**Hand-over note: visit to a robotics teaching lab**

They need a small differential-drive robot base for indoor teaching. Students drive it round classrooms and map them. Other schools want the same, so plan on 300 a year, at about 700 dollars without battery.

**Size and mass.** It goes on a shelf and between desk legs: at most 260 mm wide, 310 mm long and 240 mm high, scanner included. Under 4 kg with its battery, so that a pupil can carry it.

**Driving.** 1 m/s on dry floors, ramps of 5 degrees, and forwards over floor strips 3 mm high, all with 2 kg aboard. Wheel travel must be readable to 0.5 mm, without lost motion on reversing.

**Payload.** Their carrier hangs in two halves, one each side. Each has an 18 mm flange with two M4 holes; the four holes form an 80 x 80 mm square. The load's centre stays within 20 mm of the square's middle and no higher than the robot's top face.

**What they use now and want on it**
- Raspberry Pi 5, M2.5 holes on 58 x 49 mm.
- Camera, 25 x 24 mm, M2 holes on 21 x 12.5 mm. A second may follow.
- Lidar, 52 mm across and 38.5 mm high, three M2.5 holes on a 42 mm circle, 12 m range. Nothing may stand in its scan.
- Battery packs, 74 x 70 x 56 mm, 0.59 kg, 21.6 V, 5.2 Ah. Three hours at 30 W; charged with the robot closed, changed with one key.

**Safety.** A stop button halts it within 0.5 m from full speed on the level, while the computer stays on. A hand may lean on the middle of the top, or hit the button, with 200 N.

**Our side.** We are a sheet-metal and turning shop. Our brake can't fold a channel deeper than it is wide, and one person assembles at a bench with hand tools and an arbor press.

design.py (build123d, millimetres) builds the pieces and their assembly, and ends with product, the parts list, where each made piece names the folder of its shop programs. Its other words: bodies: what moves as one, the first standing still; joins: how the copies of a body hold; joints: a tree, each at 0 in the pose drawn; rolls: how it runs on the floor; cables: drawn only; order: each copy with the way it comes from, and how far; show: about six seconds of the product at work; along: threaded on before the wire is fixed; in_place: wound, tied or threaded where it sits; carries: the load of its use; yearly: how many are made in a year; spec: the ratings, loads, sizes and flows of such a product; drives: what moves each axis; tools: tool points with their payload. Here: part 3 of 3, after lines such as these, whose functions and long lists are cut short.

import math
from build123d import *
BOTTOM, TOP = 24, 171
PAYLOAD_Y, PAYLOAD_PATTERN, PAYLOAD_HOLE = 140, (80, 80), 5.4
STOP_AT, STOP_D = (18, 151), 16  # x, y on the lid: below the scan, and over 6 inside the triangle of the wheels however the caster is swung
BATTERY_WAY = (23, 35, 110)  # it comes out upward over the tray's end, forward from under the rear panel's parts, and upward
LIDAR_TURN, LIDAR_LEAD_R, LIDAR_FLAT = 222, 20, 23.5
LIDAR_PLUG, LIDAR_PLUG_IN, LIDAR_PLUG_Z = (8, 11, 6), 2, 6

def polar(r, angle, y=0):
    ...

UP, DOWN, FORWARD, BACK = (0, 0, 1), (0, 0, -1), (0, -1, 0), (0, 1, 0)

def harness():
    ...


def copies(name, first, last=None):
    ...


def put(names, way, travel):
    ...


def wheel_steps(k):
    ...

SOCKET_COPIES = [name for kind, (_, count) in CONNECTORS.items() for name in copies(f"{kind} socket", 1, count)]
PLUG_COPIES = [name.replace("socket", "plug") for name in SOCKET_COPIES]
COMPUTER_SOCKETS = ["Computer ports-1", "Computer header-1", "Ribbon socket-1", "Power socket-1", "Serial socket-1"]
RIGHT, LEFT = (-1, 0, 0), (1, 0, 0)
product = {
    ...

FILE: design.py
    # Rails
    #   battery, 21.6 V (18 to 25.2), 6 A at most: pack, XT30 plug, fuse T 6.3 A, main switch, supply plug (18 AWG)
    #   charge, 25.2 V 2 A from a CC/CV charger: socket, charger plug, blocking diode and resetting fuse of 3.3 A on the controller, main fuse, pack; the socket's pin is dead
    #   motors, 21.6 V, 4.4 A peak: battery rail, stop plug, the stop button's first contact (normally closed), a soft switch, both bridges
    #     the computer stays on through a stop and its release: the soft switch charges the bridges with under 2 A, and the battery rail dips by 0.4 V at most
    #   brake relays, 19 mA: battery rail, the stop button's second contact, both coils in series, a transistor that the microcontroller holds on
    #   5 V, 5 A: step-down converter on the controller; feeds the computer (link lead, two cores a pole, USB-C plug), and by its USB port the lidar
    #   3.3 V, 0.2 A: regulator on the controller; feeds the microcontroller, current amplifiers, Hall boards and encoders
    # Loads and inputs
    #   each motor: DRV8313 bridge (2.5 A peak) with two shunts, phase lead 3 x 24 AWG, XH plug (3 A)
    #   each brake relay: after a stop, or without power, it joins its motor's phases through 3 x 6.8 ohm. That gives 0.29 N m at 1 m/s, and a run-out of 0.3 m
    #     (0.4 with the payload); it is no parking brake, and on a ramp of 5 degrees the robot creeps at 0.2 to 0.3 m/s
    #   each Hall board and thermistor: timer and ADC inputs, Hall lead of 6 cores, PH plug; each encoder: quadrature input, lead of 4 cores, PH plug
    #   computer: serial link from the link plug to its keyed UART socket; Ethernet lead to the rear panel
    #   lidar: USB lead with a service loop under the lid; camera: flat ribbon, 11.5 wide, to the computer
    "cables": harness(),
    "order": [
        {"put": ["Body-1"]}, put("Axle beam-1", UP, 150), put(copies("Beam screw", 1, 2), DOWN, 15), put("Left body-1", LEFT, 55), put(copies("Beam screw", 3, 4), DOWN, 15),
        # The leads' plugs pass end first through wall and beam, ahead of the shaft.
        wheel_steps(0), wheel_steps(1), put("@wheel 1", RIGHT, 35), put("@wheel 2", LEFT, 35),
        put(copies("Axle cap", 1, 2), UP, 130), put(copies("Clamp screw", 1, 4), DOWN, 35),
        {"group": "tray", "steps": [
            {"put": ["Battery tray-1"]}, put(copies("Tray leg", 1, 4) + copies("Caster stud", 1, 4), UP, 15), put(["Caster plate-1", "Caster fork-1", "Caster wheel-1"], DOWN, 20),
            put(copies("Caster nut", 1, 4), DOWN, 40), put("Battery pad-1", UP, 30), put("End pad-1", BACK, 10), put("End pad-2", FORWARD, 10),
            {"put": ["Battery strap-1"], "in_place": "threaded"}]},  # through both slots while the tray is on the bench; its ends stay open
        put("@tray", UP, 175), put(copies("Floor screw", 3, 6), DOWN, 12),
        put(copies("Tie mount", 1, 4), LEFT, 15), put(copies("Tie mount", 5, 6), RIGHT, 15), put(copies("Computer post", 1, 4), UP, 145), put(copies("Post screw", 1, 4), DOWN, 12),
        put(["Computer-1", *COMPUTER_SOCKETS, "Cooler-1", "Memory card-1"], UP, 110), put(copies("Small screw", 1, 4), UP, 110),
        # The lidar's lead is laid along the right wall before the controller covers it.
        {"put": ["Lidar USB plug-1", "Network plug-1"], "path": [[0, 12, 0], [0, 0, 105]]},
        {"put": ["Power plug-1"], "path": [[7, 0, 0], [0, 0, 105]]}, put("Serial plug-1", UP, 105),
        {"group": "controller", "steps": [
            {"put": ["Controller-1"]}, put(SOCKET_COPIES, LEFT, 10), put(copies("Controller spacer", 1, 4) + copies("Controller rest", 1, 2), RIGHT, 10),
            put(copies("Controller screw", 1, 4), LEFT, 25)]},
        {"put": ["@controller"], "path": [[7, 0, 0], [0, 0, 105]]}, put(copies("Controller washer", 1, 4), RIGHT, 10), put(copies("Controller nut", 1, 4), RIGHT, 10),
        {"put": PLUG_COPIES, "path": [[16, 0, 0], [0, 0, 100]]},
        {"group": "front", "steps": [
            {"put": ["Front panel-1"]}, put(["Clinch nut-1", "Clinch nut-3"], LEFT, 20), put(["Clinch nut-2", "Clinch nut-4"], RIGHT, 20), put(copies("Camera standoff", 1, 8), FORWARD, 15),
            put(["Camera-1", "Camera lens-1"], BACK, 20), put(copies("Camera screw", 1, 4), BACK, 15), put(copies("Dome plug", 1, 3), FORWARD, 12)]},
        put("@front", FORWARD, 25), put("Shell screw-1", RIGHT, 12), put("Shell screw-2", LEFT, 12),
        {"group": "rear", "steps": [
            {"put": ["Rear panel-1"]}, put(copies("Clinch nut", 5, 6), UP, 20), put(copies("Clinch nut", 7, 8), DOWN, 20),
            put(["Main switch-1", "Fuse holder-1", "Charge socket-1"], BACK, 32), put(["Fuse nut-1", "Charge nut-1"], FORWARD, 35),
            put("Network socket-1", FORWARD, 25), put(copies("Shell screw", 5, 6), BACK, 12)]},
        put("@rear", BACK, 40), put(copies("Floor screw", 1, 2), DOWN, 12),
        # The battery goes in by its loop, as its owner changes it. The strap's ends hang over the walls meanwhile, and then close on its top.
        {"group": "battery", "steps": [{"put": ["Battery-1"]}, {"put": ["Pull loop-1"], "in_place": "tied"}]},
        {"put": ["@battery"], "path": [[0, 0, BATTERY_WAY[0]], [0, -BATTERY_WAY[1], 0], [0, 0, BATTERY_WAY[2]]]},
        put(["Battery plug-1", *copies("Battery contact", 1, 2)], UP, 80),
        {"group": "lid", "steps": [
            {"put": ["Lid-1"]}, put(copies("Payload nut", 1, 4), DOWN, 35), put(["Stop switch-1", "Stop knob-1"], UP, 35), put("Stop nut-1", DOWN, 35),
            put(["Lidar base-1", "Lidar head-1"], UP, 15), put(copies("Small screw", 5, 7), DOWN, 35),
            {"put": ["Lidar plug-1"], "path": [[*polar(LIDAR_PLUG_IN, LIDAR_TURN), 0], [0, 0, -45]]}, put("Grommet-1", DOWN, 35),
            put(copies("Dome plug", 4, 8), RIGHT, 12), put(copies("Dome plug", 9, 13), LEFT, 12)]},
        put("@lid", UP, 40), put("Skirt screw-1", RIGHT, 12), put("Skirt screw-2", LEFT, 12), put(copies("Shell screw", 3, 4), UP, 12),
    ],
    "show": [
        {"move": {"lidar": 540}, "seconds": 0.8, "steady": True},
        {"move": {"roll": 400, "lidar": 1800}, "seconds": 1.8},
        {"move": {"roll": 350, "caster swivel": 180, "lidar": 2340}, "seconds": 0.8},
        {"move": {"roll": -50, "lidar": 3600}, "seconds": 1.8},
        {"move": {"roll": 0, "caster swivel": 360, "lidar": 4140}, "seconds": 0.8},
    ],
    "spec": {"size": [230, None, 210], "grams": 3400, "volts": 21.6, "watts": 30, "run_hours": 3,
             "loads": [{"on": "Lid-1", "newtons": 200, "way": list(DOWN), "at": [0, PAYLOAD_Y, TOP]},  # a hand leaning on the lid
                       {"on": "Stop knob-1", "newtons": 200, "way": list(DOWN), "at": [*STOP_AT, TOP + 19]},  # a palm on the stop
                       *[{"joint": f"{side} wheel", "newton_metres": 1} for side in ("right", "left")]]},
}
